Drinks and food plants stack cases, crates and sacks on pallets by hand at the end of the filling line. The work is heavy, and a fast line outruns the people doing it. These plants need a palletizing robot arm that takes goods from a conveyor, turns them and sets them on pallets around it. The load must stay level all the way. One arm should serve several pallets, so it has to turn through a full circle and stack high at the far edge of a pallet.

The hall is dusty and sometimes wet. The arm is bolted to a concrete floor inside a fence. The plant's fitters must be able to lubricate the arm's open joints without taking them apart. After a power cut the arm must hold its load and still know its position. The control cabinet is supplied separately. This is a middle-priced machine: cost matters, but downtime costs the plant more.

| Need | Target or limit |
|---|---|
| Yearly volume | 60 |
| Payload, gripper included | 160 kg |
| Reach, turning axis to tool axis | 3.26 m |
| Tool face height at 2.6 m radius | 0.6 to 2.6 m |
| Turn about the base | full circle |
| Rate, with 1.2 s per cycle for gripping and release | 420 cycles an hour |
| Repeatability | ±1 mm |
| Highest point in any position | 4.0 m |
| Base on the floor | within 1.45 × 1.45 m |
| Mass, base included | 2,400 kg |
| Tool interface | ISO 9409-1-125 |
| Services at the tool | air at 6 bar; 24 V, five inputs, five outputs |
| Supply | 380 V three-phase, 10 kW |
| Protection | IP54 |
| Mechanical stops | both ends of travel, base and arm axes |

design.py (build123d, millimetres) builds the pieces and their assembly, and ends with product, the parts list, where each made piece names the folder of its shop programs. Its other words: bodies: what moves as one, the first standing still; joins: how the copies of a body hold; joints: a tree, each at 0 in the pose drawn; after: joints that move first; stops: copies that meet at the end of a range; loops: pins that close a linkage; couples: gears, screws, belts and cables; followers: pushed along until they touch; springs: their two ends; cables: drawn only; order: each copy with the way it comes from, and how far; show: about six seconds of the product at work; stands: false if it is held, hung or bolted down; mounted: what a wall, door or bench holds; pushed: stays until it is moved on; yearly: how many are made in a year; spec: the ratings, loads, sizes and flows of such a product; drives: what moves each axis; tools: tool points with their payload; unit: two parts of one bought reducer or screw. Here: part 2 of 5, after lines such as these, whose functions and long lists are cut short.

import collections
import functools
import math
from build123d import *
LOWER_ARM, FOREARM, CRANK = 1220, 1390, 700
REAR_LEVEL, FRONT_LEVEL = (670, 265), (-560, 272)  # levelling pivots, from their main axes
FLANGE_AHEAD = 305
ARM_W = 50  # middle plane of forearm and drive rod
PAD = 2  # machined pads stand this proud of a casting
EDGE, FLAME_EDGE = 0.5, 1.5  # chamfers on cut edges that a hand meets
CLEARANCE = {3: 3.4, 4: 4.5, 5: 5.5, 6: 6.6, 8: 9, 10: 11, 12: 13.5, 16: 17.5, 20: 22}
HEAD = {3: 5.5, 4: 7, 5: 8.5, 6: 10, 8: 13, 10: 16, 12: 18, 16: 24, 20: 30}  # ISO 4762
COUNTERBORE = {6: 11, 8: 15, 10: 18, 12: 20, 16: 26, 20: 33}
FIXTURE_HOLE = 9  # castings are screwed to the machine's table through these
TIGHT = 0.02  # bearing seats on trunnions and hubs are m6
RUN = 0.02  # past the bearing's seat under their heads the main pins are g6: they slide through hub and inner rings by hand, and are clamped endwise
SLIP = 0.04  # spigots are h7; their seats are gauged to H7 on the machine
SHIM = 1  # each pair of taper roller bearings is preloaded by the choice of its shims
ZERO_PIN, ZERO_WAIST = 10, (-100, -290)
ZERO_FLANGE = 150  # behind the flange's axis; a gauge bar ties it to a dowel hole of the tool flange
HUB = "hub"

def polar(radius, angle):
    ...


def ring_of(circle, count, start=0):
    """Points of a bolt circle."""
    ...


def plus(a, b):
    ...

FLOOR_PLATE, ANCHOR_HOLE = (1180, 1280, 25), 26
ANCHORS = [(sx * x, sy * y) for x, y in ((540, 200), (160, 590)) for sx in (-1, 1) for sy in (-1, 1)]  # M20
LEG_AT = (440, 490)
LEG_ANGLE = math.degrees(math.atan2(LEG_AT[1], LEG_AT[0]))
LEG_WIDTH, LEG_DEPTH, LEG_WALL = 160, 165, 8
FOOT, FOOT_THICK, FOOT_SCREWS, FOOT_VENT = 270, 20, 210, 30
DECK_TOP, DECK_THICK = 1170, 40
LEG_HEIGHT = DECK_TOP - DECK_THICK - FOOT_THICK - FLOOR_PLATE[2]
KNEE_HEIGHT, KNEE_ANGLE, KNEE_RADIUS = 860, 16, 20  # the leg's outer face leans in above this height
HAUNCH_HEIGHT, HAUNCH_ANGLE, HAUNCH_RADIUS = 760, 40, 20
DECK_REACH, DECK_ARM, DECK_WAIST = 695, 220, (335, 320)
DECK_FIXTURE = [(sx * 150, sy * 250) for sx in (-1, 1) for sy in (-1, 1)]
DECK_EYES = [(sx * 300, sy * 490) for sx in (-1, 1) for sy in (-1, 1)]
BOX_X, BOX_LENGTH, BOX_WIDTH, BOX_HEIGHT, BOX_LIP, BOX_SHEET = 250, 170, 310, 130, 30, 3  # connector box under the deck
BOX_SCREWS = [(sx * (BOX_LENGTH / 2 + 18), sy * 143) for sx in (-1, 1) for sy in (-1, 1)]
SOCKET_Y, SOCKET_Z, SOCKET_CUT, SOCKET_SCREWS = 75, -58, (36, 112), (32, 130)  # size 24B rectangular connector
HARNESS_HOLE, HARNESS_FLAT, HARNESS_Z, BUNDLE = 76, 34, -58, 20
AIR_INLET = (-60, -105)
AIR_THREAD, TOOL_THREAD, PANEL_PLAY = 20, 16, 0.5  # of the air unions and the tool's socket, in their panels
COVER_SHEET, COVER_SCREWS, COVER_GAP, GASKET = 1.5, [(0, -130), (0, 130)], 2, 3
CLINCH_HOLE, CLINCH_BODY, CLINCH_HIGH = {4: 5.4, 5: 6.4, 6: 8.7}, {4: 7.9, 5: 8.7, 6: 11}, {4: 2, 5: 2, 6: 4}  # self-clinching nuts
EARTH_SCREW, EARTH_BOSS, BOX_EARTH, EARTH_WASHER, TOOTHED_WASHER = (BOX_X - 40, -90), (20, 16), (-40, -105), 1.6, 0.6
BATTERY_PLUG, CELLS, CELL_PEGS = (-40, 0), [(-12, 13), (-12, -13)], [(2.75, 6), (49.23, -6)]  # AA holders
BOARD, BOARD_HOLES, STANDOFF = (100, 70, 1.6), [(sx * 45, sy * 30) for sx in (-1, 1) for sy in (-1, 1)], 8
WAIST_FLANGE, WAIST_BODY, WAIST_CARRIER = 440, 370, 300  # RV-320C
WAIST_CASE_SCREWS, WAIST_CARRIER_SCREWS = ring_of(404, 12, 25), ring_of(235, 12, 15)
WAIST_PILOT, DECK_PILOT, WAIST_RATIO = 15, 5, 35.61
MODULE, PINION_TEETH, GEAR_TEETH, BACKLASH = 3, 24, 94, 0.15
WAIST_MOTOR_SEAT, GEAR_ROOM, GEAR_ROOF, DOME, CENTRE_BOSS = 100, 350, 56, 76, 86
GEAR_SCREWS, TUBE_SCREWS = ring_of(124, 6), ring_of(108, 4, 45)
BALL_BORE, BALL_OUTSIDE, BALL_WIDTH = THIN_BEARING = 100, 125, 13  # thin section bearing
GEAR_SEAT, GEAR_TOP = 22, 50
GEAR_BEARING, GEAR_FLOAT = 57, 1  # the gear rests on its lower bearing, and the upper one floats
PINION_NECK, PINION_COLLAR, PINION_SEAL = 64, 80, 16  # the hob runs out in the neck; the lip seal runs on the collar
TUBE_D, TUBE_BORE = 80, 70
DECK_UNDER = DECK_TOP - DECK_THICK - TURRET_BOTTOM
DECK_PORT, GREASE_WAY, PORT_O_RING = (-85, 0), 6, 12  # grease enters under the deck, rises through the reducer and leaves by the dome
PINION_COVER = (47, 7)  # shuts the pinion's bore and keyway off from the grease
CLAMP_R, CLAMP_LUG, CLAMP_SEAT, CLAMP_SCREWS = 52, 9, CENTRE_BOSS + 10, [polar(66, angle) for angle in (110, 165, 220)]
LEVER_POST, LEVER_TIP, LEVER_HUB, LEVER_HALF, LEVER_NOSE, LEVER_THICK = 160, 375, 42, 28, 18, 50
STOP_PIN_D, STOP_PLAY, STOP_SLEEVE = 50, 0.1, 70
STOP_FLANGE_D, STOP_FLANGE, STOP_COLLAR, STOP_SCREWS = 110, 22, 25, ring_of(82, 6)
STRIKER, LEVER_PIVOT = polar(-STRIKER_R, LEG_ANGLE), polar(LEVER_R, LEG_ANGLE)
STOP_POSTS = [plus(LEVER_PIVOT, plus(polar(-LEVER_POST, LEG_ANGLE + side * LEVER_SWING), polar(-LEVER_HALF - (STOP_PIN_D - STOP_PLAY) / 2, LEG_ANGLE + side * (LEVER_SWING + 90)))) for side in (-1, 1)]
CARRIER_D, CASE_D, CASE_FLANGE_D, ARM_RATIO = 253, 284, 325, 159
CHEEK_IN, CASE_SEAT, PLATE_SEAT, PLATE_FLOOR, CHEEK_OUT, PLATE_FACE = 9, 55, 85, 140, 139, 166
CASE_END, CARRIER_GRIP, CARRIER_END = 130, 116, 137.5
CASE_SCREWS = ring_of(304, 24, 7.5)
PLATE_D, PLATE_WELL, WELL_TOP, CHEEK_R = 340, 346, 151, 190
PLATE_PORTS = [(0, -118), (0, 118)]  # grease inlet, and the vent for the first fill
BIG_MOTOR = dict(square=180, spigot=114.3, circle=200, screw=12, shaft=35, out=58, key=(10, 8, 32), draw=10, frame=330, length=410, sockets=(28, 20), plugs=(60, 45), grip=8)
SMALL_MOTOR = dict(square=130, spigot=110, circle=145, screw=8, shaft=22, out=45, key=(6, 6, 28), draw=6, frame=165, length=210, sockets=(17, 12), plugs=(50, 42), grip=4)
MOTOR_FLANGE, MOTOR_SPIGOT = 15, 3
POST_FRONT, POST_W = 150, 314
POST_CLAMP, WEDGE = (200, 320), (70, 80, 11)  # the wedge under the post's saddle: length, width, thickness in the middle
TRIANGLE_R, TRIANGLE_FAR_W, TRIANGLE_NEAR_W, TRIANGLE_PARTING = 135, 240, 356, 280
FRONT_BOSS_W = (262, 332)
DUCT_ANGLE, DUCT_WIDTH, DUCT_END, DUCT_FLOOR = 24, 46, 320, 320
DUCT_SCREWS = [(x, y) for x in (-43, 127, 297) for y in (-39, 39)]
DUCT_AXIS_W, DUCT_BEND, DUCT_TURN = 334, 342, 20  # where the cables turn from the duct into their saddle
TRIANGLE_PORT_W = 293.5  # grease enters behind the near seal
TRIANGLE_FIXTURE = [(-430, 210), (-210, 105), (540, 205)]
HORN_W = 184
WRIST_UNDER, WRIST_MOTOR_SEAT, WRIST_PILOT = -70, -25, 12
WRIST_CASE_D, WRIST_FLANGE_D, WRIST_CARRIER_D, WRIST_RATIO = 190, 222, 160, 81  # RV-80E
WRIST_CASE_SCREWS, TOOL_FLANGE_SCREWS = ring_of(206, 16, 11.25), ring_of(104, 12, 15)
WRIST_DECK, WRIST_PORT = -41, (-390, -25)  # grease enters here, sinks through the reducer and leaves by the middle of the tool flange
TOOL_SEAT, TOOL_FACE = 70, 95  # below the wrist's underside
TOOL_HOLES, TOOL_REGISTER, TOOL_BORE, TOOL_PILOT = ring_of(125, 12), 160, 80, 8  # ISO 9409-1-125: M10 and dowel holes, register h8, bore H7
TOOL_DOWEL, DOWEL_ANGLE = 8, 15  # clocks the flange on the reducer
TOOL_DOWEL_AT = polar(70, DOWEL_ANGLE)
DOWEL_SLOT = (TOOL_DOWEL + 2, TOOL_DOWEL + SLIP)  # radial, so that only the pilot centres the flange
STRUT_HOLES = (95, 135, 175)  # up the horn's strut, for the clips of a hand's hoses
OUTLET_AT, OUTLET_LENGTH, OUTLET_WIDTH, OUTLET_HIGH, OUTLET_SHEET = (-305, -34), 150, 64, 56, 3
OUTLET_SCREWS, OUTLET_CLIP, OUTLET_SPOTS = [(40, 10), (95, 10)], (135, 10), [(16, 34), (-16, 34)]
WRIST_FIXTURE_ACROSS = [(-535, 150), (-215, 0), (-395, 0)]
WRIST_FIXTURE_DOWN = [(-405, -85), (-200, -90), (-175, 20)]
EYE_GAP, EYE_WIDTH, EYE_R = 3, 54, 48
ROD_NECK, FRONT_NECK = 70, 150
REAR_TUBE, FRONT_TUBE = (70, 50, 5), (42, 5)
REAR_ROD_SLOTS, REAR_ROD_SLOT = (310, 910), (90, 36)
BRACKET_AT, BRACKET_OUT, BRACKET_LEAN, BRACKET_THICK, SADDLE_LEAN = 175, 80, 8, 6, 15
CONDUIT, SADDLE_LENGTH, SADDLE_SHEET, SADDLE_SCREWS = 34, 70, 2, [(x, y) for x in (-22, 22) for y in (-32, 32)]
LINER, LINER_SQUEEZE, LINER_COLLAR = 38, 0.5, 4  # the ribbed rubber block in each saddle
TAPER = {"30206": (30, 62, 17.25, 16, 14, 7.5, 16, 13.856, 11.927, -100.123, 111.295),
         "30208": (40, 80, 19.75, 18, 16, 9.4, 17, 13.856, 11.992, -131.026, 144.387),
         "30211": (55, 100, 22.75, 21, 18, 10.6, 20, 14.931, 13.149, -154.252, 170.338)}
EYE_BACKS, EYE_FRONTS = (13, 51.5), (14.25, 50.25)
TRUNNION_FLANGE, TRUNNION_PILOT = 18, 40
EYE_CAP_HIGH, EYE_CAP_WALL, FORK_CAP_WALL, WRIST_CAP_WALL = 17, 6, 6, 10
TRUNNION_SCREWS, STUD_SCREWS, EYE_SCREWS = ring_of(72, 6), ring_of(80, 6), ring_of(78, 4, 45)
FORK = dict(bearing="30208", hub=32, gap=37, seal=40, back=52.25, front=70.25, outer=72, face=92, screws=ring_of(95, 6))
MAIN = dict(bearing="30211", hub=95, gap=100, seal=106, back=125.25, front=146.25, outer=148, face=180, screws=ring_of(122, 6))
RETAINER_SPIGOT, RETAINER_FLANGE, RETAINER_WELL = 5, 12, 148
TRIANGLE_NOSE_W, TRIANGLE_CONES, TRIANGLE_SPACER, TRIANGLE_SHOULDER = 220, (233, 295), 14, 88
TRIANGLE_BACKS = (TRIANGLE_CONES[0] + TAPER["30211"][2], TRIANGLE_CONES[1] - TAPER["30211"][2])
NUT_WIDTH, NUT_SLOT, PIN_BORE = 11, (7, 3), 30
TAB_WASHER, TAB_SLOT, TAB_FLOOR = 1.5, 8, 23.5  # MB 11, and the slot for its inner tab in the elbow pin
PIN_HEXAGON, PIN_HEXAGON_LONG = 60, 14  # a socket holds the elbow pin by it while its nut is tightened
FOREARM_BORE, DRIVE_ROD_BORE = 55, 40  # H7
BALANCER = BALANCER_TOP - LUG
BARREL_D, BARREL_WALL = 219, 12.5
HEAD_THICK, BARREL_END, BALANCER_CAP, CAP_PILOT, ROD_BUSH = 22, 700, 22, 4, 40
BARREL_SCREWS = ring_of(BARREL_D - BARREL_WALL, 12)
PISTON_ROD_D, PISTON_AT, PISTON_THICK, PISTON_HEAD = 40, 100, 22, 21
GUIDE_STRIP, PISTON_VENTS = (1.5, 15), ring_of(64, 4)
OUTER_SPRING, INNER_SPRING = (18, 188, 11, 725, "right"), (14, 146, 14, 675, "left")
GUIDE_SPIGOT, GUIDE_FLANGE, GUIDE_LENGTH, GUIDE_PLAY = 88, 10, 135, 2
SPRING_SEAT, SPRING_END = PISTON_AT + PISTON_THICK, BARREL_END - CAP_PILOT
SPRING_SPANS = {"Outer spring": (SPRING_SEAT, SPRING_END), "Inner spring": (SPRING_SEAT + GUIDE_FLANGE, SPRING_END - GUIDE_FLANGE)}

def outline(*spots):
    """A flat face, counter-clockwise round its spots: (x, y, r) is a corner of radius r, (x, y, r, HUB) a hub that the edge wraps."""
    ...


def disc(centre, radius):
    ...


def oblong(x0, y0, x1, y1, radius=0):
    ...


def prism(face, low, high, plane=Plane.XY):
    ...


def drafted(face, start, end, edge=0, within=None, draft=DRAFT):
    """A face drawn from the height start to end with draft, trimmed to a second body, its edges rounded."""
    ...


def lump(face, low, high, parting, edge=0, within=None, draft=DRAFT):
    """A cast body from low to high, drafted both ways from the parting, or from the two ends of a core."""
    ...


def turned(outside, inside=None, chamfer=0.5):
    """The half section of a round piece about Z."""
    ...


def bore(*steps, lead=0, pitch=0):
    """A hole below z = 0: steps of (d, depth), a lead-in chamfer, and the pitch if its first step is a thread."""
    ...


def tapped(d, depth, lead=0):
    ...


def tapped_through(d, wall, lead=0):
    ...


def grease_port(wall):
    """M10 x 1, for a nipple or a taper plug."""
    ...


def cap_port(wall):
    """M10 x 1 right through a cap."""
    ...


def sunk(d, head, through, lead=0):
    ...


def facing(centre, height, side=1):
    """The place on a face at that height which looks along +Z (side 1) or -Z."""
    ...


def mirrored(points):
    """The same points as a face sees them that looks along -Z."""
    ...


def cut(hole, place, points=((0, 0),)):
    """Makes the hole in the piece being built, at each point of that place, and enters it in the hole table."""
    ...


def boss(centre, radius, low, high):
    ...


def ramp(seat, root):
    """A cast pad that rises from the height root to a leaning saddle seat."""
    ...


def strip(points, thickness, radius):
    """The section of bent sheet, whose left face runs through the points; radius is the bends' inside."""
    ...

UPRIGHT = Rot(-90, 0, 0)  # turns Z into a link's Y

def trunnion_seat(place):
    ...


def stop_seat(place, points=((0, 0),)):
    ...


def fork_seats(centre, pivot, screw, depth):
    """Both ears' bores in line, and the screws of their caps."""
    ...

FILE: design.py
DUCT = Rot(0, 0, DUCT_ANGLE)
REAR_ARM_W = POST_W - PAD
TRIANGLE_SADDLE = DUCT * Pos(DUCT_BEND, 0, DUCT_AXIS_W) * Rot(0, 0, DUCT_TURN) * Rot(0, -SADDLE_LEAN, 0) * Pos(50, 0, -LINER / 2)
TRIANGLE_PORT = Rot(90, 0, 0) * Pos(0, TRIANGLE_PORT_W, TRIANGLE_R - 0.3)


@functools.cache
def triangle_skin():
    front = outline((*FRONT_LEVEL, 60, HUB), (0, 0, 112, HUB), (-110, 165, 300))
    rear = outline((0, 0, 128, HUB), (250, -65, 300), (*REAR_LEVEL, 56, HUB), (330, 212, 500))
    blend = outline((-250, 150, 10), (190, 60, 10), (190, 176, 10), (-14, 128, 600), (-250, 216, 10))
    pocket = outline((-512, 212, 12), (-138, -8, 12), (-118, 90, 100), (-72, 136, 12), (-474, 284, 12))
    with BuildPart() as triangle:
        add(lump(disc((0, 0), TRIANGLE_R), TRIANGLE_FAR_W, TRIANGLE_NEAR_W - 6, TRIANGLE_PARTING, 14))
        add(lump(front, FRONT_BOSS_W[0] + PAD, FRONT_BOSS_W[1] - PAD, TRIANGLE_PARTING, 6))
        add(lump(rear, 252, REAR_ARM_W, TRIANGLE_PARTING, 8))
        add(lump(blend, 266, 326, TRIANGLE_PARTING, 6))  # sweeps over the hub from one arm to the other
        add(drafted(pocket, FRONT_BOSS_W[1], TRIANGLE_PARTING + 5, 5, draft=3), mode=Mode.SUBTRACT)
        add(drafted(outline((150, -72, 15), (243, -46, 200), (615, 190, 12), (590, 276, 12), (335, 190, 200), (110, 135, 15)), 251, 278, 6, draft=5), mode=Mode.SUBTRACT)
        add(boss((0, 0), 70, TRIANGLE_NOSE_W, TRIANGLE_FAR_W + 10))
        # cable duct along the rear arm
        add(DUCT * drafted(oblong(-66, -56, DUCT_END, 56, 34), REAR_ARM_W - 10, TRIANGLE_NEAR_W, 2, draft=2))
        add(DUCT * drafted(oblong(0, -DUCT_WIDTH / 2, DUCT_END + 30, DUCT_WIDTH / 2, 12), TRIANGLE_NEAR_W + 1, DUCT_FLOOR, 6, draft=3), mode=Mode.SUBTRACT)
        add(boss(FRONT_LEVEL, 54, *FRONT_BOSS_W))
        add(boss(REAR_LEVEL, 50, TRIANGLE_PARTING, POST_W))
        add(ramp(TRIANGLE_SADDLE, TRIANGLE_PARTING))
    return triangle.part


def triangle_room():
    """The hub is a ring, cored from the far side, with a rib for its grease way."""
    rib = drafted(oblong(-14, -TRIANGLE_R, 14, -60), DUCT_FLOOR, TRIANGLE_PORT_W - 13, 5, draft=3)
    return drafted(disc((0, 0), 116), TRIANGLE_FAR_W - 1, DUCT_FLOOR - 10, 6, draft=3).cut(drafted(disc((0, 0), 78), TRIANGLE_NEAR_W, TRIANGLE_FAR_W - 2, draft=3), rib)


def make_triangle():
    with BuildPart() as triangle:
        add(triangle_skin())
        add(triangle_room(), mode=Mode.SUBTRACT)
        far, near = (back - TRIANGLE_NOSE_W for back in TRIANGLE_BACKS)
        cut(bore((100, far), (TRIANGLE_SHOULDER, near), lead=1), facing((0, 0), TRIANGLE_NOSE_W, -1))
        cut(bore((100, TRIANGLE_NEAR_W - TRIANGLE_BACKS[1]), lead=1), Pos(0, 0, TRIANGLE_NEAR_W))
        cut(bore((35, FRONT_BOSS_W[1] - FRONT_BOSS_W[0]), lead=1), facing(FRONT_LEVEL, FRONT_BOSS_W[1]))
        cut(tapped(8, 20), facing(FRONT_LEVEL, FRONT_BOSS_W[1]), STUD_SCREWS)
        trunnion_seat(facing(REAR_LEVEL, POST_W))
        cut(tapped(5, 12), DUCT * Pos(0, 0, TRIANGLE_NEAR_W), DUCT_SCREWS)
        cut(tapped(6, 14), TRIANGLE_SADDLE, SADDLE_SCREWS)
        cut(grease_port(TRIANGLE_R - 48), TRIANGLE_PORT)
        cut(bore((FIXTURE_HOLE, 66)), Pos(0, 0, POST_W), TRIANGLE_FIXTURE)
    return triangle.part


WRIST_AXIS = (-FLANGE_AHEAD, 0)
WRIST_GAP = (ARM_W - MAIN["gap"], ARM_W + MAIN["gap"])
WRIST_BELOW, WRIST_ABOVE = UPRIGHT * facing(WRIST_AXIS, WRIST_UNDER, -1), UPRIGHT * facing(WRIST_AXIS, WRIST_MOTOR_SEAT)
OUTLET_SEAT = facing(OUTLET_AT, ARM_W - MAIN["face"], -1)
STRUT_FOOT, STRUT_HUB = (-456, WRIST_UNDER + PAD + 1), 55
STRUT_SPAN = Vector(FRONT_LEVEL) - Vector(STRUT_FOOT)
STRUT_LEAN = math.degrees(math.atan2(-STRUT_SPAN.X, STRUT_SPAN.Y) + math.asin(STRUT_HUB / STRUT_SPAN.length))
STRUT_FRONT = Pos(*STRUT_FOOT, 140) * Rot(0, 0, 90 + STRUT_LEAN) * UPRIGHT  # x up the strut


@functools.cache
def wrist_skin():
    near, far = ARM_W + MAIN["face"] - PAD, ARM_W - MAIN["face"] + PAD
    bottom, inside = WRIST_UNDER + PAD, WRIST_GAP[1]
    truss = outline((-452, bottom + 2, 20), (-30, bottom + 2, 20), (-30, 62, 20), (-120, 70, 150), (*FRONT_LEVEL, 54, HUB))
    windows = [outline((-452, 46, 8), (-426, 46, 8), (-426, 223, 12), (-492, 250, 14), (-522, 205, 14)), outline((-368, 48, 14), (-150, 48, 9), (-368, 184, 14))]
    strut = outline((*STRUT_FOOT, 12), (-418, bottom + 1, 12), (-528, 200, 40), (*FRONT_LEVEL, STRUT_HUB, HUB))
    beam = outline((-450, bottom, 14), (0, 0, 72, HUB), (-130, 38, 200), (-478, 38, 14))
    far_wall = outline((-330, bottom, 14), (0, 0, 72, HUB), (-215, -30, 60), (-330, -30, 14))
    with BuildPart() as wrist:
        add(lump(truss, inside, HORN_W - PAD, inside + 10, 5))
        add([drafted(window, HORN_W, inside - 2, draft=2) for window in windows], mode=Mode.SUBTRACT)
        add(lump(strut, 100, HORN_W - 3, inside + 10, 6))
        add(boss(FRONT_LEVEL, 50, inside, HORN_W))
        add(prism(Pos(*FRONT_LEVEL) * oblong(-29, 40, 29, 56, 3), 107, inside + 9))  # a flat to stand on for milling
        add(drafted(outline((-492, 70, 4), (-539, 200, 50), (*FRONT_LEVEL, 42, HUB)), 99, inside - 4, 3, draft=2), mode=Mode.SUBTRACT)
        add(lump(beam, inside + 1, 212, inside + 10, 6))
        for x0, x1 in ((-425, -365), (-353, -270), (-258, -170)):  # pockets between the side beam's ribs
            add(drafted(oblong(x0, -46, x1, 22, 8), 213, 172, 4, draft=4), mode=Mode.SUBTRACT)
        add(lump(far_wall, WRIST_GAP[0] - 34, WRIST_GAP[0] - 1, WRIST_GAP[0] - 10, 6))
        add(OUTLET_SEAT * drafted(oblong(22, -9, OUTLET_LENGTH + 2, 29, 8), -52, 0, 3))
        add(lump(disc((0, 0), 75), inside, near, inside + 10, 4))
        add(lump(disc((0, 0), 75), far, WRIST_GAP[0], WRIST_GAP[0] - 10, 4))
        add([boss((0, 0), 70, near - 10, near + PAD), boss((0, 0), 70, far - PAD, far + 10)])
        # deck that carries the reducer and its motor
        deck = outline((-FLANGE_AHEAD, 0, 128, HUB), (-440, -inside - 8, 10), (-135, -inside - 8, 10), (-135, 75, 10))
        add(UPRIGHT * lump(deck, bottom + 1, WRIST_DECK, bottom + 12, 5))
        add(UPRIGHT * boss(WRIST_AXIS, WRIST_FLANGE_D / 2 + 4, WRIST_UNDER, bottom + 10))
        add(UPRIGHT * prism(Pos(*WRIST_AXIS) * oblong(-70, -70, 70, 70, 15), bottom + 10, WRIST_MOTOR_SEAT))
    return wrist.part


def make_wrist_housing():
    with BuildPart() as wrist:
        add(wrist_skin())
        fork_seats((0, 0), MAIN, 8, 20)
        trunnion_seat(facing(FRONT_LEVEL, HORN_W))
        cut(bore((WRIST_CASE_D, WRIST_PILOT), lead=1), WRIST_BELOW)
        cut(tapped(8, 22), WRIST_BELOW, WRIST_CASE_SCREWS)
        cut(bore((SMALL_MOTOR["spigot"], MOTOR_SPIGOT + 2), (62, 22), (50, 38), lead=1), WRIST_ABOVE)
        cut(tapped(8, 20), WRIST_ABOVE, ring_of(SMALL_MOTOR["circle"], 4, 45))
        cut(grease_port(WRIST_DECK - WRIST_UNDER - WRIST_PILOT), UPRIGHT * Pos(0, 0, WRIST_DECK), [WRIST_PORT])
        cut(tapped(6, 16), OUTLET_SEAT, OUTLET_SCREWS)
        cut(tapped(5, 14), OUTLET_SEAT, [OUTLET_CLIP])
        cut(tapped(6, 12), STRUT_FRONT, [(x, 0) for x in STRUT_HOLES])
        cut(bore((ZERO_PIN, 30)), WRIST_BELOW, [(ZERO_FLANGE, 0)])
        cut(bore((FIXTURE_HOLE, 88)), Pos(0, 0, HORN_W), WRIST_FIXTURE_ACROSS)
        cut(bore((FIXTURE_HOLE, 45)), UPRIGHT * Pos(0, 0, -30), WRIST_FIXTURE_DOWN)
    return wrist.part


# ================================================================ pedestal
def slant(start, angle, thickness):
    """Where a leg's face, leaning in from start, ends so that a strip of that thickness behind it stays under the deck."""
    rise = LEG_HEIGHT - start[1] - thickness * math.sin(math.radians(angle))
    return start[0] - rise * math.tan(math.radians(angle)), start[1] + rise


KNEE, HAUNCH = (LEG_DEPTH / 2, KNEE_HEIGHT), (-LEG_DEPTH / 2, HAUNCH_HEIGHT)
LEG_SIDE = [(HAUNCH[0], 0, 0), (KNEE[0], 0, 0), (*KNEE, KNEE_RADIUS + LEG_WALL), (*slant(KNEE, KNEE_ANGLE, 0), 0), (*slant(HAUNCH, HAUNCH_ANGLE, 0), 0), (*HAUNCH, HAUNCH_RADIUS)]
LEG_FRONT = [slant(KNEE, KNEE_ANGLE, 0), KNEE, (KNEE[0], 0)]
LEG_BACK = [(HAUNCH[0], 0), HAUNCH, slant(HAUNCH, HAUNCH_ANGLE, LEG_WALL)]
LEG_INSIDE = LEG_WIDTH - 2 * LEG_WALL
FOOT_HOLES = [(sx * FOOT_SCREWS / 2, sy * FOOT_SCREWS / 2) for sx in (-1, 1) for sy in (-1, 1)]
LEG_SPOTS = [(sx * LEG_AT[0], sy * LEG_AT[1]) for sx, sy in ((1, 1), (-1, 1), (-1, -1), (1, -1))]
FLOOR_HOLES = [plus(leg, hole) for leg in LEG_SPOTS for hole in FOOT_HOLES]


def make_floor_plate():
    with BuildPart() as plate:
        with BuildSketch():
            RectangleRounded(*FLOOR_PLATE[:2], 10)
            with Locations(*ANCHORS):
                Circle(ANCHOR_HOLE / 2, mode=Mode.SUBTRACT)
        extrude(amount=FLOOR_PLATE[2])
        chamfer(plate.edges().group_by(Axis.Z)[-1], EDGE)
        cut(tapped_through(20, FLOOR_PLATE[2]), Pos(0, 0, FLOOR_PLATE[2]), FLOOR_HOLES)
    return plate.part


def make_foot():
    with BuildPart() as foot:
        with BuildSketch():
            RectangleRounded(FOOT, FOOT, 20)
            with Locations(*FOOT_HOLES):
                Circle(CLEARANCE[20] / 2, mode=Mode.SUBTRACT)
            Circle(FOOT_VENT / 2, mode=Mode.SUBTRACT)  # vents the leg while it is welded
        extrude(amount=FOOT_THICK)
        chamfer(foot.faces().sort_by(Axis.Z)[-1].outer_wire().edges(), EDGE)
    return foot.part


def make_leg_side():
    with BuildPart() as side:
        extrude(outline(*LEG_SIDE), LEG_WALL)
        chamfer(side.faces().filter_by(Axis.Z).edges().filter_by(Axis.X, reverse=True), EDGE)
    return side.part


def make_leg_front():
    with BuildPart() as front:
        extrude(strip(LEG_FRONT, LEG_WALL, KNEE_RADIUS), LEG_INSIDE)
    return front.part


def make_leg_back():
    with BuildPart() as back:
        extrude(strip(LEG_BACK, LEG_WALL, HAUNCH_RADIUS), LEG_INSIDE)
    return back.part


def deck_outline():
    tip, half = polar(DECK_REACH, LEG_ANGLE), polar(DECK_ARM / 2, LEG_ANGLE - 90)
    quarter = [(DECK_WAIST[0], 0, 400), (*plus(tip, half), 20), (tip[0] - half[0], tip[1] - half[1], 20), (0, DECK_WAIST[1], 400)]
    upper = quarter + [(-x, y, r) for x, y, r in quarter[-2:0:-1]]
    return outline(*upper, *[(-x, -y, r) for x, y, r in upper])


def make_deck():
    with BuildPart() as deck:
        extrude(deck_outline(), DECK_THICK)
        chamfer(deck.faces().filter_by(Axis.Z).edges(), FLAME_EDGE)
        top, under = Pos(0, 0, DECK_THICK), facing((0, 0), 0, -1)
        cut(bore((WAIST_CARRIER, DECK_PILOT), (TUBE_D, DECK_THICK), lead=1), top)
        cut(bore((CLEARANCE[16], DECK_THICK)), top, WAIST_CARRIER_SCREWS)
        cut(bore((FIXTURE_HOLE, DECK_THICK)), top, DECK_FIXTURE)
        stop_seat(top, [LEVER_PIVOT, *STOP_POSTS])
        cut(tapped_through(24, DECK_THICK, EDGE), top, DECK_EYES)
        cut(bore((ZERO_PIN, DECK_THICK), lead=EDGE), top, [ZERO_WAIST])
        cut(tapped(6, 16), under, [*TUBE_SCREWS, *[plus((BOX_X, 0), spot) for spot in BOX_SCREWS]])
        cut(grease_port(DECK_THICK - DECK_PILOT), under, mirrored([DECK_PORT]))
    return deck.part


def lever_outline():
    """Its flanks are parallel where they bear on the posts, so that it bends over a length."""
    flank = [(-LEVER_POST - 40, -LEVER_HALF, 300), (-LEVER_POST + 60, -LEVER_HALF, 200)]
    return outline((-LEVER_TIP, 0, LEVER_NOSE, HUB), *flank, (0, 0, LEVER_HUB, HUB), *[(x, -y, r) for x, y, r in flank[::-1]])


def make_stop_lever():
    with BuildPart() as lever:
        extrude(lever_outline(), LEVER_THICK)
        chamfer(lever.faces().filter_by(Axis.Z).edges(), FLAME_EDGE)
        cut(bore((STOP_PIN_D, LEVER_THICK), lead=1), Pos(0, 0, LEVER_THICK))
    return lever.part


def gland_neck():
    """It lies in a panel below z = 0; its flat keeps the gland from turning."""
    return boss((0, 0), HARNESS_HOLE / 2, -BOX_SHEET, 0).split(Plane.YZ.offset(HARNESS_FLAT), Keep.BOTTOM)


def make_harness_clamp():
    with BuildPart() as clamp:
        extrude(outline((0, 0, CLAMP_R, HUB), *[(*point, CLAMP_LUG, HUB) for point in CLAMP_SCREWS]), BOX_SHEET)
        add(Pos(0, 0, BOX_SHEET) * gland_neck(), mode=Mode.SUBTRACT)
        cut(bore((CLEARANCE[5], BOX_SHEET)), Pos(0, 0, BOX_SHEET), CLAMP_SCREWS)
    return clamp.part


# The connector box hangs under the deck: its origin is the middle of its top.
BOX_PATH = [(BOX_LENGTH / 2 + BOX_LIP, -BOX_SHEET), (BOX_LENGTH / 2, -BOX_SHEET), (BOX_LENGTH / 2, -BOX_HEIGHT), (-BOX_LENGTH / 2, -BOX_HEIGHT), (-BOX_LENGTH / 2, -BOX_SHEET), (-BOX_LENGTH / 2 - BOX_LIP, -BOX_SHEET)]
COVER_HALF = BOX_WIDTH / 2 + COVER_GAP + COVER_SHEET
COVER_PATH = [(COVER_HALF, -1), (COVER_HALF, -BOX_HEIGHT - COVER_SHEET), (-COVER_HALF, -BOX_HEIGHT - COVER_SHEET), (-COVER_HALF, -1)]
HARNESS_PLACE = Pos(-BOX_LENGTH / 2, 0, HARNESS_Z) * Rot(0, -90, 0)
SOCKET_HOLES = [(sx * SOCKET_SCREWS[0] / 2, sy * SOCKET_SCREWS[1] / 2) for sx in (-1, 1) for sy in (-1, 1)]
SOCKET_PLACES = [Plane(origin=(BOX_LENGTH / 2, side * SOCKET_Y, SOCKET_Z), x_dir=(0, 0, side), z_dir=(1, 0, 0)).location for side in (-1, 1)]
AIR_PLACE = Pos(BOX_LENGTH / 2, *AIR_INLET) * Rot(0, 90, 0)


def make_connector_box():
    with BuildPart() as box:
        add(prism(strip(BOX_PATH, BOX_SHEET, BOX_SHEET), -BOX_WIDTH / 2, BOX_WIDTH / 2, Plane.XZ))
        cut(bore((CLEARANCE[6], BOX_SHEET)), Pos(0, 0, 0), BOX_SCREWS)
        for place in SOCKET_PLACES:
            add(place * prism(oblong(-SOCKET_CUT[0] / 2, -SOCKET_CUT[1] / 2, SOCKET_CUT[0] / 2, SOCKET_CUT[1] / 2, 2), -BOX_SHEET, 0), mode=Mode.SUBTRACT)
            cut(bore((CLINCH_HOLE[4], BOX_SHEET)), place, SOCKET_HOLES)
        add(HARNESS_PLACE * gland_neck(), mode=Mode.SUBTRACT)
        cut(bore((AIR_THREAD + PANEL_PLAY, BOX_SHEET)), AIR_PLACE)
        cut(bore((CLINCH_HOLE[6], BOX_SHEET)), Pos(0, 0, BOX_SHEET - BOX_HEIGHT), [BOX_EARTH])
        cut(bore((CLINCH_HOLE[5], BOX_SHEET)), Pos(0, 0, BOX_SHEET - BOX_HEIGHT), COVER_SCREWS)
        cut(tapped_through(3, BOX_SHEET), Pos(0, 0, BOX_SHEET - BOX_HEIGHT), BOARD_HOLES)
    return box.part


def make_box_cover():
    with BuildPart() as cover:
        add(prism(strip(COVER_PATH, COVER_SHEET, COVER_SHEET), -BOX_LENGTH / 2, BOX_LENGTH / 2, Plane.YZ))
        cut(bore((CLEARANCE[5], COVER_SHEET)), Pos(0, 0, -BOX_HEIGHT), COVER_SCREWS)
    return cover.part


def make_box_gasket():
    """A foam pad in each end of the cover; the box's edge squeezes it by a third."""
    with BuildPart() as gasket:
        extrude(oblong(-BOX_LENGTH / 2, COVER_SHEET - BOX_HEIGHT, BOX_LENGTH / 2, 0), GASKET)
    return gasket.part


def make_battery_board():
    with BuildPart() as board:
        with BuildSketch():
            Rectangle(*BOARD[:2])
            with Locations(*BOARD_HOLES):
                Circle(1.6, mode=Mode.SUBTRACT)
            with Locations(*[plus(cell, peg) for cell in CELLS for peg in CELL_PEGS]):
                Circle(1.32, mode=Mode.SUBTRACT)
        extrude(amount=BOARD[2])
    return board.part


# ================================================================ turned pieces: (outside, inside) as steps of (d, from, to)
def sleeve(outside, inside, length):
    return [(outside, 0, length)], [(inside, 0, length)]


def turned_piece(shape, holes=(), place=Pos(0, 0, 0), tool=None, thread=None, port=0):
    """thread: size and depth of a tapped hole in its upper end; port: the wall there, if it takes a grease nipple."""
    with BuildPart() as piece:
        revolve(turned(*shape), Axis.Z)
        if thread:
            cut(tapped(*thread, lead=0.5), Pos(0, 0, shape[0][-1][2]))
        if holes:
            cut(tool, place, holes)
        if port:
            cut(cap_port(port), Pos(0, 0, shape[0][-1][2]))
    return piece.part


JOURNAL = [(35, 0, EYE_FRONTS[0]), (30 + TIGHT, EYE_FRONTS[0], EYE_FRONTS[1] - 0.5)]
TRUNNION = ([(TRUNNION_PILOT - SLIP, -TRUNNION_FLANGE - 20, -TRUNNION_FLANGE), (2 * EYE_R, -TRUNNION_FLANGE, 0), *JOURNAL], None)

STOP_PIN_END = STOP_COLLAR + LEVER_THICK + 0.5
STOP_PIN = ([(STOP_PIN_D - SLIP, -20, 0), (STOP_FLANGE_D, 0, STOP_FLANGE), (60, STOP_FLANGE, STOP_COLLAR), (STOP_PIN_D - STOP_PLAY, STOP_COLLAR, STOP_PIN_END)], None)
STUD_GRIP = FRONT_BOSS_W[1] - FRONT_BOSS_W[0]
FRONT_STUD = ([(104, -STUD_GRIP - 12, -STUD_GRIP), (35 - SLIP, -STUD_GRIP, EYE_FRONTS[0]), JOURNAL[1]], None)
EYE_SPACER, EYE_END_PLATE = sleeve(38, 30.2, 4), sleeve(40, 11, 6)
EYE_FACE = EYE_GAP + EYE_WIDTH
EYE_CAP_TOP, FORK_CAP_TOP, WRIST_CAP_TOP = EYE_FACE + EYE_CAP_HIGH, FORK["face"] + 10, MAIN["face"] + 14
EYE_CAP = ([(61.94, EYE_BACKS[1] + SHIM, EYE_FACE), (92, EYE_FACE, EYE_CAP_TOP)], [(52, EYE_BACKS[1] + SHIM, EYE_CAP_TOP - EYE_CAP_WALL), (0, EYE_CAP_TOP - EYE_CAP_WALL, EYE_CAP_TOP)])
FORK_PIN = ([(50, -FORK["front"] - 8, -FORK["front"]), (DRIVE_ROD_BORE + TIGHT, -FORK["front"], -FORK["back"]), (DRIVE_ROD_BORE - RUN, -FORK["back"], FORK["front"] - 0.5)], None)
FORK_SPACER = ([(60, FORK["hub"], FORK["back"] - 3), (53, FORK["back"] - 3, FORK["back"])], [(40.2, FORK["hub"], FORK["back"])])
FORK_END_PLATE = sleeve(50, 13.5, 8)
FORK_CAP = ([(79.94, FORK["outer"] + SHIM, FORK["face"]), (108, FORK["face"], FORK_CAP_TOP)], [(68, FORK["outer"] + SHIM, FORK_CAP_TOP - FORK_CAP_WALL), (0, FORK_CAP_TOP - FORK_CAP_WALL, FORK_CAP_TOP)])
WRIST_PIN = ([(68, -MAIN["front"] - 10, -MAIN["front"]), (FOREARM_BORE + TIGHT, -MAIN["front"], -MAIN["back"]), (FOREARM_BORE - RUN, -MAIN["back"], MAIN["front"] - 0.5)], None)
MAIN_SPACER = ([(80, MAIN["hub"], MAIN["back"] - 4), (70, MAIN["back"] - 4, MAIN["back"])], [(55.2, MAIN["hub"], MAIN["back"])])
WRIST_END_PLATE = sleeve(68, 17.5, 10)
WRIST_CAP = ([(99.94, MAIN["outer"] + SHIM, MAIN["face"]), (140, MAIN["face"], WRIST_CAP_TOP)], [(86, MAIN["outer"] + SHIM, WRIST_CAP_TOP - WRIST_CAP_WALL), (0, WRIST_CAP_TOP - WRIST_CAP_WALL, WRIST_CAP_TOP)])
NUT_W = TRIANGLE_CONES[1] + TRIANGLE_SPACER
ELBOW_PIN_ENDS = (ARM_W - MAIN["front"] - 20 - PIN_HEXAGON_LONG, NUT_W + TAB_WASHER + NUT_WIDTH + 2)
TAB_SLOT_END = NUT_W - 1
ELBOW_THREAD = (NUT_W - 1, ELBOW_PIN_ENDS[1])  # M55 x 2, with a relief before it
ELBOW_PIN = ([(70, ELBOW_PIN_ENDS[0], ARM_W - MAIN["front"]), (FOREARM_BORE + TIGHT, ARM_W - MAIN["front"], ARM_W - MAIN["back"]),
              (FOREARM_BORE - RUN, ARM_W - MAIN["back"], NUT_W - 6), (52, NUT_W - 6, ELBOW_THREAD[0]), (55, *ELBOW_THREAD)], [(PIN_BORE, *ELBOW_PIN_ENDS)])
ELBOW_SLEEVE, ELBOW_SPACER = sleeve(70, 55.2, TRIANGLE_CONES[0] - ARM_W - MAIN["front"]), sleeve(70, 55.2, TRIANGLE_SPACER)
CONE_FRONTS = (TRIANGLE_CONES[0] + TAPER["30211"][3], TRIANGLE_CONES[1] - TAPER["30211"][3])
CONE_SPACER = sleeve(66, 55.2, CONE_FRONTS[1] - CONE_FRONTS[0] - SHIM)
RETAINER = ([(99.94, SHIM - RETAINER_SPIGOT, 0), (140, 0, RETAINER_FLANGE)], [(84, SHIM - RETAINER_SPIGOT, 1), (90, 1, RETAINER_FLANGE)])
CABLE_TUBE = ([(126, DECK_UNDER - 10, DECK_UNDER), (TUBE_D - SLIP, DECK_UNDER, CENTRE_BOSS + 4)], [(TUBE_BORE, DECK_UNDER - 10, CENTRE_BOSS + 4)])
TOOL_FLOOR = TOOL_FACE - TOOL_PILOT
TOOL_FLANGE = ([(196, TOOL_SEAT - 4, TOOL_FLOOR), (TOOL_REGISTER - SLIP, TOOL_FLOOR, TOOL_FACE)], [(WRIST_CARRIER_D, TOOL_SEAT - 4, TOOL_SEAT), (0, TOOL_SEAT, TOOL_FLOOR), (TOOL_BORE, TOOL_FLOOR, TOOL_FACE)])
GEAR_BLANK = ([(MODULE * (GEAR_TEETH + 2), GEAR_SEAT, GEAR_TOP), (106, GEAR_TOP, GEAR_BEARING), (BALL_BORE + TIGHT, GEAR_BEARING, GEAR_BEARING + BALL_WIDTH)], [(96, GEAR_SEAT, GEAR_SEAT + 6), (86, GEAR_SEAT + 6, GEAR_BEARING + BALL_WIDTH)])
PINION_SEAT, PINION_TOP, COLLAR_AT = WAIST_MOTOR_SEAT - BIG_MOTOR["out"] - 0.5, WAIST_MOTOR_SEAT - MOTOR_SPIGOT - 1, WAIST_MOTOR_SEAT - PINION_SEAL - 4
PINION_FOOT = GEAR_SEAT - 2
PINION_BLANK = ([(MODULE * (PINION_TEETH + 2), PINION_FOOT, GEAR_TOP + 2), (PINION_NECK, GEAR_TOP + 2, COLLAR_AT), (PINION_COLLAR, COLLAR_AT, PINION_TOP)],
                [(PINION_COVER[0], PINION_FOOT, PINION_FOOT + PINION_COVER[1]), (44, PINION_FOOT + PINION_COVER[1], PINION_SEAT), (BIG_MOTOR["shaft"], PINION_SEAT, PINION_TOP)])
BARREL_BORE = BARREL_D - 2 * BARREL_WALL  # bored and honed, H8
BARREL_START = ROD_NECK + HEAD_THICK
BALANCER_HEAD = ([(BARREL_D, ROD_NECK, BARREL_START), (193.5, BARREL_START, BARREL_START + 5)], None)
BREATHER, BUSH_AT = (0, 33), SPRING_END - 28  # the breather looks down
BALANCER_END = ([(GUIDE_SPIGOT, BUSH_AT, SPRING_END), (BARREL_BORE - 0.1, SPRING_END, BARREL_END), (BARREL_D, BARREL_END, BARREL_END + BALANCER_CAP)],
                [(44, BUSH_AT, BUSH_AT + ROD_BUSH), (41, BUSH_AT + ROD_BUSH, BARREL_END + BALANCER_CAP)])
PISTON_SCREW, ROD_SEAT, PISTON_END = PISTON_AT + PISTON_HEAD, PISTON_AT + 2 * PISTON_HEAD, PISTON_AT + 3 * PISTON_HEAD
PISTON_GROOVE = (BARREL_BORE - 2 * GUIDE_STRIP[0] - 0.4, PISTON_AT + 3.4, SPRING_SEAT - 3.4)
PISTON = ([(BARREL_BORE - 1.6, PISTON_AT, PISTON_GROOVE[1]), PISTON_GROOVE, (BARREL_BORE - 1.6, PISTON_GROOVE[2], SPRING_SEAT), (GUIDE_SPIGOT, SPRING_SEAT, PISTON_END)],
          [(COUNTERBORE[20], PISTON_AT, PISTON_SCREW), (CLEARANCE[20], PISTON_SCREW, ROD_SEAT), (PISTON_ROD_D + 0.1, ROD_SEAT, PISTON_END)])
GUIDE_ROUNDS = [outside - 2 * wire - GUIDE_PLAY for wire, outside, *_ in (OUTER_SPRING, INNER_SPRING)]
SPRING_GUIDE = ([(GUIDE_ROUNDS[0], 0, GUIDE_FLANGE), (GUIDE_ROUNDS[1], GUIDE_FLANGE, GUIDE_LENGTH - 15), (GUIDE_ROUNDS[1] - 4, GUIDE_LENGTH - 15, GUIDE_LENGTH)], [(GUIDE_SPIGOT + 0.4, 0, GUIDE_LENGTH)])
PISTON_ROD_LENGTH = BALANCER - ROD_NECK - ROD_SEAT
PISTON_ROD = ([(PISTON_ROD_D - 0.05, 0, PISTON_ROD_LENGTH)], None)


def make_trunnion():
    return turned_piece(TRUNNION, TRUNNION_SCREWS, tool=sunk(8, 9, TRUNNION_FLANGE), thread=(10, 22))


def make_stop_pin():
    return turned_piece(STOP_PIN, STOP_SCREWS, Pos(0, 0, STOP_FLANGE), sunk(12, 13, STOP_FLANGE), thread=(16, 34))


def make_front_stud():
    return turned_piece(FRONT_STUD, STUD_SCREWS, Pos(0, 0, -STUD_GRIP), bore((CLEARANCE[8], 12)), thread=(10, 22))


def make_eye_spacer():
    return turned_piece(EYE_SPACER)


def make_eye_end_plate():
    return turned_piece(EYE_END_PLATE)


def make_eye_cap():
    return turned_piece(EYE_CAP, EYE_SCREWS, Pos(0, 0, EYE_CAP_TOP), sunk(6, EYE_CAP_HIGH - 7, EYE_CAP_HIGH), port=EYE_CAP_WALL)


def make_fork_pin():
    return turned_piece(FORK_PIN, thread=(12, 26))


def make_fork_spacer():
    return turned_piece(FORK_SPACER)


def make_fork_end_plate():
    return turned_piece(FORK_END_PLATE)


def make_fork_cap():
    return turned_piece(FORK_CAP, FORK["screws"], Pos(0, 0, FORK_CAP_TOP), bore((CLEARANCE[6], 10)), port=FORK_CAP_WALL)


def make_wrist_pin():
    return turned_piece(WRIST_PIN, thread=(16, 34))


def make_main_spacer():
    return turned_piece(MAIN_SPACER)


def make_wrist_end_plate():
    return turned_piece(WRIST_END_PLATE)


def make_wrist_cap():
    return turned_piece(WRIST_CAP, MAIN["screws"], Pos(0, 0, WRIST_CAP_TOP), sunk(8, 8.5, 14), port=WRIST_CAP_WALL)


def make_elbow_pin():
    with BuildPart() as pin:
        revolve(turned(*ELBOW_PIN), Axis.Z)
        with BuildSketch(Plane.XY.offset(ELBOW_PIN_ENDS[0])):
            Circle(PIN_HEXAGON)
            RegularPolygon(PIN_HEXAGON / 2, 6, major_radius=False, mode=Mode.SUBTRACT)
        extrude(amount=PIN_HEXAGON_LONG, mode=Mode.SUBTRACT)
        with BuildSketch(Plane.YZ.offset(TAB_FLOOR)):
            SlotCenterPoint((0, ELBOW_PIN_ENDS[1]), (0, TAB_SLOT_END), TAB_SLOT)
        extrude(amount=TAB_SLOT, mode=Mode.SUBTRACT)
    return pin.part


def make_elbow_sleeve():
    return turned_piece(ELBOW_SLEEVE)


def make_elbow_spacer():
    return turned_piece(ELBOW_SPACER)


def make_cone_spacer():
    return turned_piece(CONE_SPACER)


def make_retainer():
    return turned_piece(RETAINER, MAIN["screws"], Pos(0, 0, RETAINER_FLANGE), sunk(8, 7, RETAINER_FLANGE))


def make_cable_tube():
    return turned_piece(CABLE_TUBE, TUBE_SCREWS, Pos(0, 0, DECK_UNDER), bore((CLEARANCE[6], 10)))


def make_tool_flange():
    with BuildPart() as flange:
        revolve(turned(*TOOL_FLANGE), Axis.Z)
        face = Pos(0, 0, TOOL_FACE)
        cut(sunk(10, 13, TOOL_FACE - TOOL_SEAT, EDGE), face, TOOL_FLANGE_SCREWS)
        cut(tapped(10, 16, EDGE), face, [spot for k, spot in enumerate(TOOL_HOLES) if k % 6])
        cut(bore((10, 8), (9.8, 12), lead=EDGE), face, TOOL_HOLES[::6])
        with BuildSketch(Plane.XY.offset(TOOL_SEAT)):
            with Locations(TOOL_DOWEL_AT):
                SlotOverall(*DOWEL_SLOT, rotation=DOWEL_ANGLE)
        extrude(amount=TOOL_FACE - TOOL_SEAT, mode=Mode.SUBTRACT)
        cut(grease_port(TOOL_FLOOR - TOOL_SEAT), Pos(0, 0, TOOL_FLOOR))
    return flange.part


def tooth_gaps(teeth, low, high):
    """What the hob takes from a blank: involute gaps of 20 degrees, a tooth on +X."""
    pitch = MODULE * teeth / 2
    base, root, tip = pitch * math.cos(math.radians(20)), pitch - 1.25 * MODULE, pitch + MODULE + 0.5

    def involute(r):
        return math.degrees(math.sqrt(r * r / base / base - 1) - math.acos(base / r))

    half = 90 / teeth + math.degrees(BACKLASH / 2 / pitch) - involute(pitch)
    start = max(base + 0.01, root + 0.8)
    radii = [start + (tip - start) * k / 4 for k in range(5)]
    flank = [Vector(polar(r, half + involute(r))) for r in radii]
    foot = Vector(polar(root, half + involute(start) - math.degrees(0.5 / root)))
    other = [Vector(p.X, -p.Y) for p in (foot, *flank)]
    edges = [Edge.make_line(foot, flank[0]), Edge.make_spline(flank), Edge.make_line(flank[-1], other[-1]), Edge.make_spline(other[1:]), Edge.make_line(other[1], other[0]), Edge.make_line(other[0], foot)]
    gap = prism(Face(Wire(edges)), low, high)
    return [Rot(0, 0, 360 * (k + 0.5) / teeth) * gap for k in range(teeth)]


def keyway(motor, low, high):
    """The slot in a hub on that motor's shaft, on +X (DIN 6885)."""
    wide, high_key, _ = motor["key"]
    return prism(oblong(0, -wide / 2, motor["shaft"] / 2 + 0.4 * high_key + 0.2, wide / 2), low, high)


GEAR_HOLES = ring_of(205, 8)  # lighten the wheel


def make_centre_gear():
    with BuildPart() as gear:
        revolve(turned(*GEAR_BLANK), Axis.Z)
        add(tooth_gaps(GEAR_TEETH, GEAR_SEAT - 1, GEAR_TOP + 1), mode=Mode.SUBTRACT)
        cut(sunk(8, 9, GEAR_TOP - GEAR_SEAT), Pos(0, 0, GEAR_TOP), GEAR_SCREWS)
        cut(bore((40, GEAR_TOP - GEAR_SEAT)), Pos(0, 0, GEAR_TOP), GEAR_HOLES)
    return gear.part


def make_pinion():
    with BuildPart() as pinion:
        revolve(turned(*PINION_BLANK), Axis.Z)
        add(tooth_gaps(PINION_TEETH, GEAR_SEAT - 3, GEAR_TOP + 3), mode=Mode.SUBTRACT)
        add(keyway(BIG_MOTOR, PINION_SEAT - 1, WAIST_MOTOR_SEAT), mode=Mode.SUBTRACT)
    return pinion.part


PLATE_SEAL, PLATE_PARTING = PLATE_FLOOR + 3, PLATE_FACE - 10


@functools.cache
def motor_plate_skin():
    with BuildPart() as plate:
        add(drafted(disc((0, 0), PLATE_D / 2), PLATE_PARTING, PLATE_FACE, 3))
        add(drafted(disc((0, 0), PLATE_D / 2), PLATE_PARTING, PLATE_SEAT, draft=1.1))
        add(drafted(disc((0, 0), CASE_D / 2 - 4), PLATE_SEAT - 1, PLATE_FLOOR, 5, draft=2), mode=Mode.SUBTRACT)
    return plate.part


def make_motor_plate():
    with BuildPart() as plate:
        add(motor_plate_skin())
        face = Pos(0, 0, PLATE_FACE)
        cut(bore((CASE_D, CASE_END + 2 - PLATE_SEAT), lead=1), facing((0, 0), PLATE_SEAT, -1))
        cut(bore((BIG_MOTOR["spigot"], MOTOR_SPIGOT + 2), (80, PLATE_FACE - PLATE_SEAL), (68, PLATE_FACE - PLATE_FLOOR), lead=1), face)
        cut(sunk(12, 13, PLATE_FACE - PLATE_SEAT, EDGE), face, CASE_SCREWS)
        cut(tapped(12, 18), face, ring_of(BIG_MOTOR["circle"], 4, 45))
        cut(grease_port(PLATE_FACE - PLATE_FLOOR), face, PLATE_PORTS)
    return plate.part


def make_balancer_head():
    return turned_piece(BALANCER_HEAD)


def make_balancer_end():
    with BuildPart() as end:
        revolve(turned(*BALANCER_END), Axis.Z)
        face = Pos(0, 0, BARREL_END + BALANCER_CAP)
        cut(bore((CLEARANCE[6], BALANCER_CAP)), face, BARREL_SCREWS)
        cut(bore((6, BARREL_END + BALANCER_CAP - BUSH_AT)), face, [BREATHER])
    return end.part


def make_piston():
    return turned_piece(PISTON, PISTON_VENTS, Pos(0, 0, PISTON_END), bore((12, PISTON_END - PISTON_AT)))


def make_piston_rod():
    return turned_piece(PISTON_ROD, thread=(20, 37))


def make_barrel():
    with BuildPart() as barrel:
        with BuildSketch(Plane.XY.offset(BARREL_START)):
            Circle(BARREL_D / 2)
            Circle(BARREL_BORE / 2, mode=Mode.SUBTRACT)
        extrude(amount=BARREL_END - BARREL_START)
        chamfer(barrel.edges().filter_by(GeomType.CIRCLE).group_by(SortBy.RADIUS)[0], 1)
        cut(tapped(6, 18), Pos(0, 0, BARREL_END), BARREL_SCREWS)
    return barrel.part


def make_spring_guide():
    return turned_piece(SPRING_GUIDE)


def coil(spring, seat, end):
    with BuildPart() as tube:
        with BuildSketch():
            Circle(spring[1] / 2)
            Circle(spring[1] / 2 - spring[0], mode=Mode.SUBTRACT)
        extrude(amount=end - seat)
    return tube.part


def make_outer_spring():
    return coil(OUTER_SPRING, *SPRING_SPANS["Outer spring"])


def make_inner_spring():
    return coil(INNER_SPRING, *SPRING_SPANS["Inner spring"])


# ================================================================ levelling rods and cable fittings
ROD_EYE = [(0, 0, EYE_R, HUB), (ROD_NECK, -38, 2), (ROD_NECK, 38, 2)]
FRONT_EYE = [(0, 0, EYE_R, HUB), (85, -27, 120), (FRONT_NECK, -25, 2), (FRONT_NECK, 25, 2), (85, 27, 120)]
EYE_BORES = [(62, EYE_FACE - EYE_BACKS[0]), (52, EYE_WIDTH - 2), (42, EYE_WIDTH)]


def eye(shape):
    with BuildPart() as piece:
        add(prism(outline(*shape), EYE_GAP, EYE_FACE))
        chamfer(piece.faces().sort_by(Axis.Z)[-1].edges() + piece.faces().sort_by(Axis.Z)[0].edges(), 1)
        cut(bore(*EYE_BORES, lead=1), Pos(0, 0, EYE_FACE))
        cut(tapped(6, 15), Pos(0, 0, EYE_FACE), EYE_SCREWS)
    return piece.part


def make_rod_eye():
    return eye(ROD_EYE)


def make_front_rod_eye():
    return eye(FRONT_EYE)


def make_rear_rod():
    with BuildPart() as rod:
        with BuildSketch(Plane.YZ.offset(ROD_NECK)):
            RectangleRounded(*REAR_TUBE[:2], 2 * REAR_TUBE[2])
            offset(amount=-REAR_TUBE[2], mode=Mode.SUBTRACT)
        extrude(amount=LOWER_ARM - 2 * ROD_NECK)
        with BuildSketch():  # the wrist's cables run inside between these slots
            with Locations(*[(x, 0) for x in REAR_ROD_SLOTS]):
                SlotOverall(*REAR_ROD_SLOT)
        extrude(amount=REAR_TUBE[1], mode=Mode.SUBTRACT)
    return rod.part


def make_front_rod():
    with BuildPart() as rod:
        with BuildSketch(Plane.YZ.offset(FRONT_NECK)):
            Circle(FRONT_TUBE[0] / 2)
            Circle(FRONT_TUBE[0] / 2 - FRONT_TUBE[1], mode=Mode.SUBTRACT)
        extrude(amount=FOREARM - 2 * FRONT_NECK)
        cut(bore((3, FRONT_TUBE[1] + 1)), Pos(FRONT_NECK + 60, 0, -FRONT_TUBE[0] / 2) * Rot(180, 0, 0))  # weld vent
    return rod.part


# The bracket stands on edge against the rod's rear wall: X points away from the eye, Y toward the near side.
BRACKET = [(-52, -15, 6), (40, -15, 6), (46, BRACKET_OUT + 41, 8), (-33, BRACKET_OUT + 52, 8)]
BRACKET_SADDLE = Pos(0, BRACKET_OUT) * Rot(0, 0, -BRACKET_LEAN)


def make_conduit_bracket():
    with BuildPart() as bracket:
        extrude(outline(*BRACKET), BRACKET_THICK)
        cut(tapped_through(6, BRACKET_THICK), BRACKET_SADDLE * Pos(0, 0, BRACKET_THICK), SADDLE_SCREWS)
    return bracket.part


SADDLE_PATH = [(-42, SADDLE_SHEET), (-LINER / 2 - SADDLE_SHEET, SADDLE_SHEET), (-LINER / 2 - SADDLE_SHEET, LINER + SADDLE_SHEET)]
SADDLE_PATH += [(-y, z) for y, z in SADDLE_PATH[::-1]]


def make_conduit_saddle():
    with BuildPart() as saddle:
        add(prism(strip(SADDLE_PATH, SADDLE_SHEET, SADDLE_SHEET), -SADDLE_LENGTH / 2, SADDLE_LENGTH / 2, Plane.YZ))
        cut(bore((CLEARANCE[6], SADDLE_SHEET)), Pos(0, 0, SADDLE_SHEET), SADDLE_SCREWS)
    return saddle.part


def make_saddle_wedge():
    length, width, thick = WEDGE
    rise = length / 2 * math.tan(math.radians(SADDLE_LEAN))
    with BuildPart() as wedge:
        add(prism(outline((-length / 2, 0, 0), (length / 2, 0, 0), (length / 2, thick + rise, 0), (-length / 2, thick - rise, 0)), -width / 2, width / 2, Plane.XZ))
        cut(bore((CLEARANCE[6], 2 * thick)), Pos(0, 0, thick) * Rot(0, -SADDLE_LEAN, 0), SADDLE_SCREWS)
    return wedge.part


OUTLET_PATH = [(OUTLET_SHEET, OUTLET_HIGH), (OUTLET_SHEET, OUTLET_SHEET), (OUTLET_LENGTH, OUTLET_SHEET)]
AIR_OUTLET, TOOL_OUTLET = (Pos(0, *spot) * Rot(0, -90, 0) for spot in OUTLET_SPOTS)


def make_outlet_bracket():
    with BuildPart() as bracket:
        add(prism(strip(OUTLET_PATH, OUTLET_SHEET, OUTLET_SHEET), -OUTLET_WIDTH / 2, OUTLET_WIDTH / 2, Plane.XZ))
        cut(bore((CLEARANCE[6], OUTLET_SHEET)), Pos(0, 0, OUTLET_SHEET), OUTLET_SCREWS)
        cut(bore((CLEARANCE[5], OUTLET_SHEET)), Pos(0, 0, OUTLET_SHEET), [OUTLET_CLIP])
        cut(bore((AIR_THREAD + PANEL_PLAY, OUTLET_SHEET)), AIR_OUTLET)
        cut(bore((TOOL_THREAD + PANEL_PLAY, OUTLET_SHEET)), TOOL_OUTLET)
    return bracket.part


DUCT_COVER, DUCT_SHEET = (-62, -52, DUCT_END - 4, 52, 32), 2


def make_duct_cover():
    with BuildPart() as cover:
        extrude(oblong(*DUCT_COVER), DUCT_SHEET)
        chamfer(cover.edges().group_by(Axis.Z)[-1], EDGE)
        cut(bore((CLEARANCE[5], DUCT_SHEET)), Pos(0, 0, DUCT_SHEET), DUCT_SCREWS)
    return cover.part


# ================================================================ bought parts
def make_screw(d, length):
    """ISO 4762."""
    with BuildPart() as screw:
        revolve(turned([(d, -length, 0), (HEAD[d], 0, d)], chamfer=min(0.1 * d, 0.6)), Axis.Z)
        with BuildSketch(Plane.XY.offset(d)):
            RegularPolygon(round(0.83 * d) / 2, 6, major_radius=False)
        extrude(amount=-0.55 * d, mode=Mode.SUBTRACT)
    return screw.part


def make_taper_cup(size):
    _, outside, _, _, wide, _, _, angle, _, apex, _ = TAPER[size]
    slope = math.tan(math.radians(angle))
    with BuildPart() as ring:
        Cylinder(outside / 2, wide, align=(Align.CENTER, Align.CENTER, Align.MIN))
        fillet(ring.edges().filter_by(GeomType.CIRCLE).sort_by(Axis.Z)[0], 1)
        Cone(0.04 - apex * slope, 0.04 + (wide - apex) * slope, wide, align=(Align.CENTER, Align.CENTER, Align.MIN), mode=Mode.SUBTRACT)
    return ring.part


def make_taper_cone(size):
    """Inner ring with its rollers and cage."""
    inside, outside, whole, wide, _, roller, count, angle, lean, apex, reach = TAPER[size]
    half = math.radians(angle - lean)
    slope, long = math.tan(math.radians(lean) - half), 0.68 * wide
    low, high = whole - 0.87 * wide, whole - 0.19 * wide
    r_low, r_high = (low - apex) * slope + 0.05, (high - apex) * slope + 0.05
    cage, flare = (inside + outside) / 4 + 0.2 * roller, 0.41 * wide * math.tan(math.radians(lean))
    with BuildPart() as ring:
        with Locations((0, 0, (low + high) / 2)):
            Cone(cage - flare, cage + flare, 0.82 * wide)
            Cone(cage - flare - 0.12 * roller, cage + flare - 0.12 * roller, 0.82 * wide, mode=Mode.SUBTRACT)
        with Locations(*[Rot(0, 0, 360 * k / count) * Pos(0, 0, apex) * Rot(0, lean, 0) * Pos(0, 0, reach) for k in range(count)]):
            Cone((reach - long / 2) * math.tan(half), (reach + long / 2) * math.tan(half), long)
        with BuildSketch(Plane.XZ):
            Polygon((inside / 2, whole - wide), (r_low + 0.12 * roller, whole - wide), (r_low + 0.12 * roller, low), (r_low, low), (r_high, high),
                    (r_high + 0.35 * roller, high), (r_high + 0.35 * roller, whole), (inside / 2, whole), align=None)
        revolve(axis=Axis.Z)
        fillet(ring.edges().filter_by(GeomType.CIRCLE).group_by(Axis.Z)[-1].sort_by(SortBy.RADIUS)[0], 1)
    return ring.part


def balls(size):
    """A ball bearing's pitch circle and its balls' diameter."""
    return (size[0] + size[1]) / 2, (size[1] - size[0]) / 4 * (1 if size == THIN_BEARING else 1.1)


def make_ball_outer_ring(size, sealed=False):
    (_, outside, wide), (circle, ball) = size, balls(size)
    with BuildPart() as ring:
        revolve(turned(*sleeve(outside, circle + 0.6 * ball, wide)), Axis.Z)
        with Locations((0, 0, wide / 2)):
            Torus(circle / 2, 0.505 * ball, mode=Mode.SUBTRACT)
        for z in (0.8, wide - 2.3) if sealed else ():
            revolve(turned([(circle + ball, z, z + 1.5)], [(circle - 0.6 * ball + 0.04, z, z + 1.5)], 0), Axis.Z)
    return ring.part


def make_ball_inner_ring(size):
    """With its balls."""
    (inside, _, wide), (circle, ball) = size, balls(size)
    with BuildPart() as ring:
        revolve(turned(*sleeve(circle - 0.6 * ball, inside, wide)), Axis.Z)
        with Locations((0, 0, wide / 2)):
            with PolarLocations(circle / 2, int(1.85 * circle / ball)):
                Sphere(ball / 2)
    return ring.part


def make_seal(shaft, outside, wide):
    """Rotary shaft seal; its air side lies on z = 0."""
    r, room = shaft / 2, (outside - shaft) / 2
    ring = [(0.93, 0), (1, 0.1), (1, 0.9), (0.93, 1), (0.76, 1), (0.72, 0.95), (0.72, 0.28)]
    lip = [(0.3, 0.28), (0.25, 0.42), (0.3, 0.56), (0.3, 0.76), (0.36, 0.8), (0.36, 0.88), (0.3, 0.95), (0.23, 0.95), (0, 0.72), (0.205, 0.28), (0.22, 0)]
    with BuildPart() as seal:
        with BuildSketch(Plane.XZ):
            with BuildLine():
                Polyline(*[(r + a * room, b * wide) for a, b in ring], *[(r + a * wide, b * wide) for a, b in lip], close=True)
            make_face()
        revolve(axis=Axis.Z)
    return seal.part


def make_o_ring(inside, cord):
    with BuildPart() as ring:
        Torus((inside + cord) / 2, cord / 2)
    return ring.part


def grooved(d, low, at, high):
    """A spigot with the groove for an O-ring of 3."""
    return [(d - SLIP, low, at - 2), (d - 4.8, at - 2, at + 2), (d - SLIP, at + 2, high)]


def face_groove(inside):
    """For an O-ring of 3 in a flat face."""
    return Solid.revolve(turned(*sleeve(inside + 7, inside - 1, 2.4), 0), 360, Axis.Z)


# The reducers are drawn as envelopes; their sizes are near their makers', and are to be checked before ordering
ARM_O_RINGS, CARRIER_O_RING = (35, 119), 219
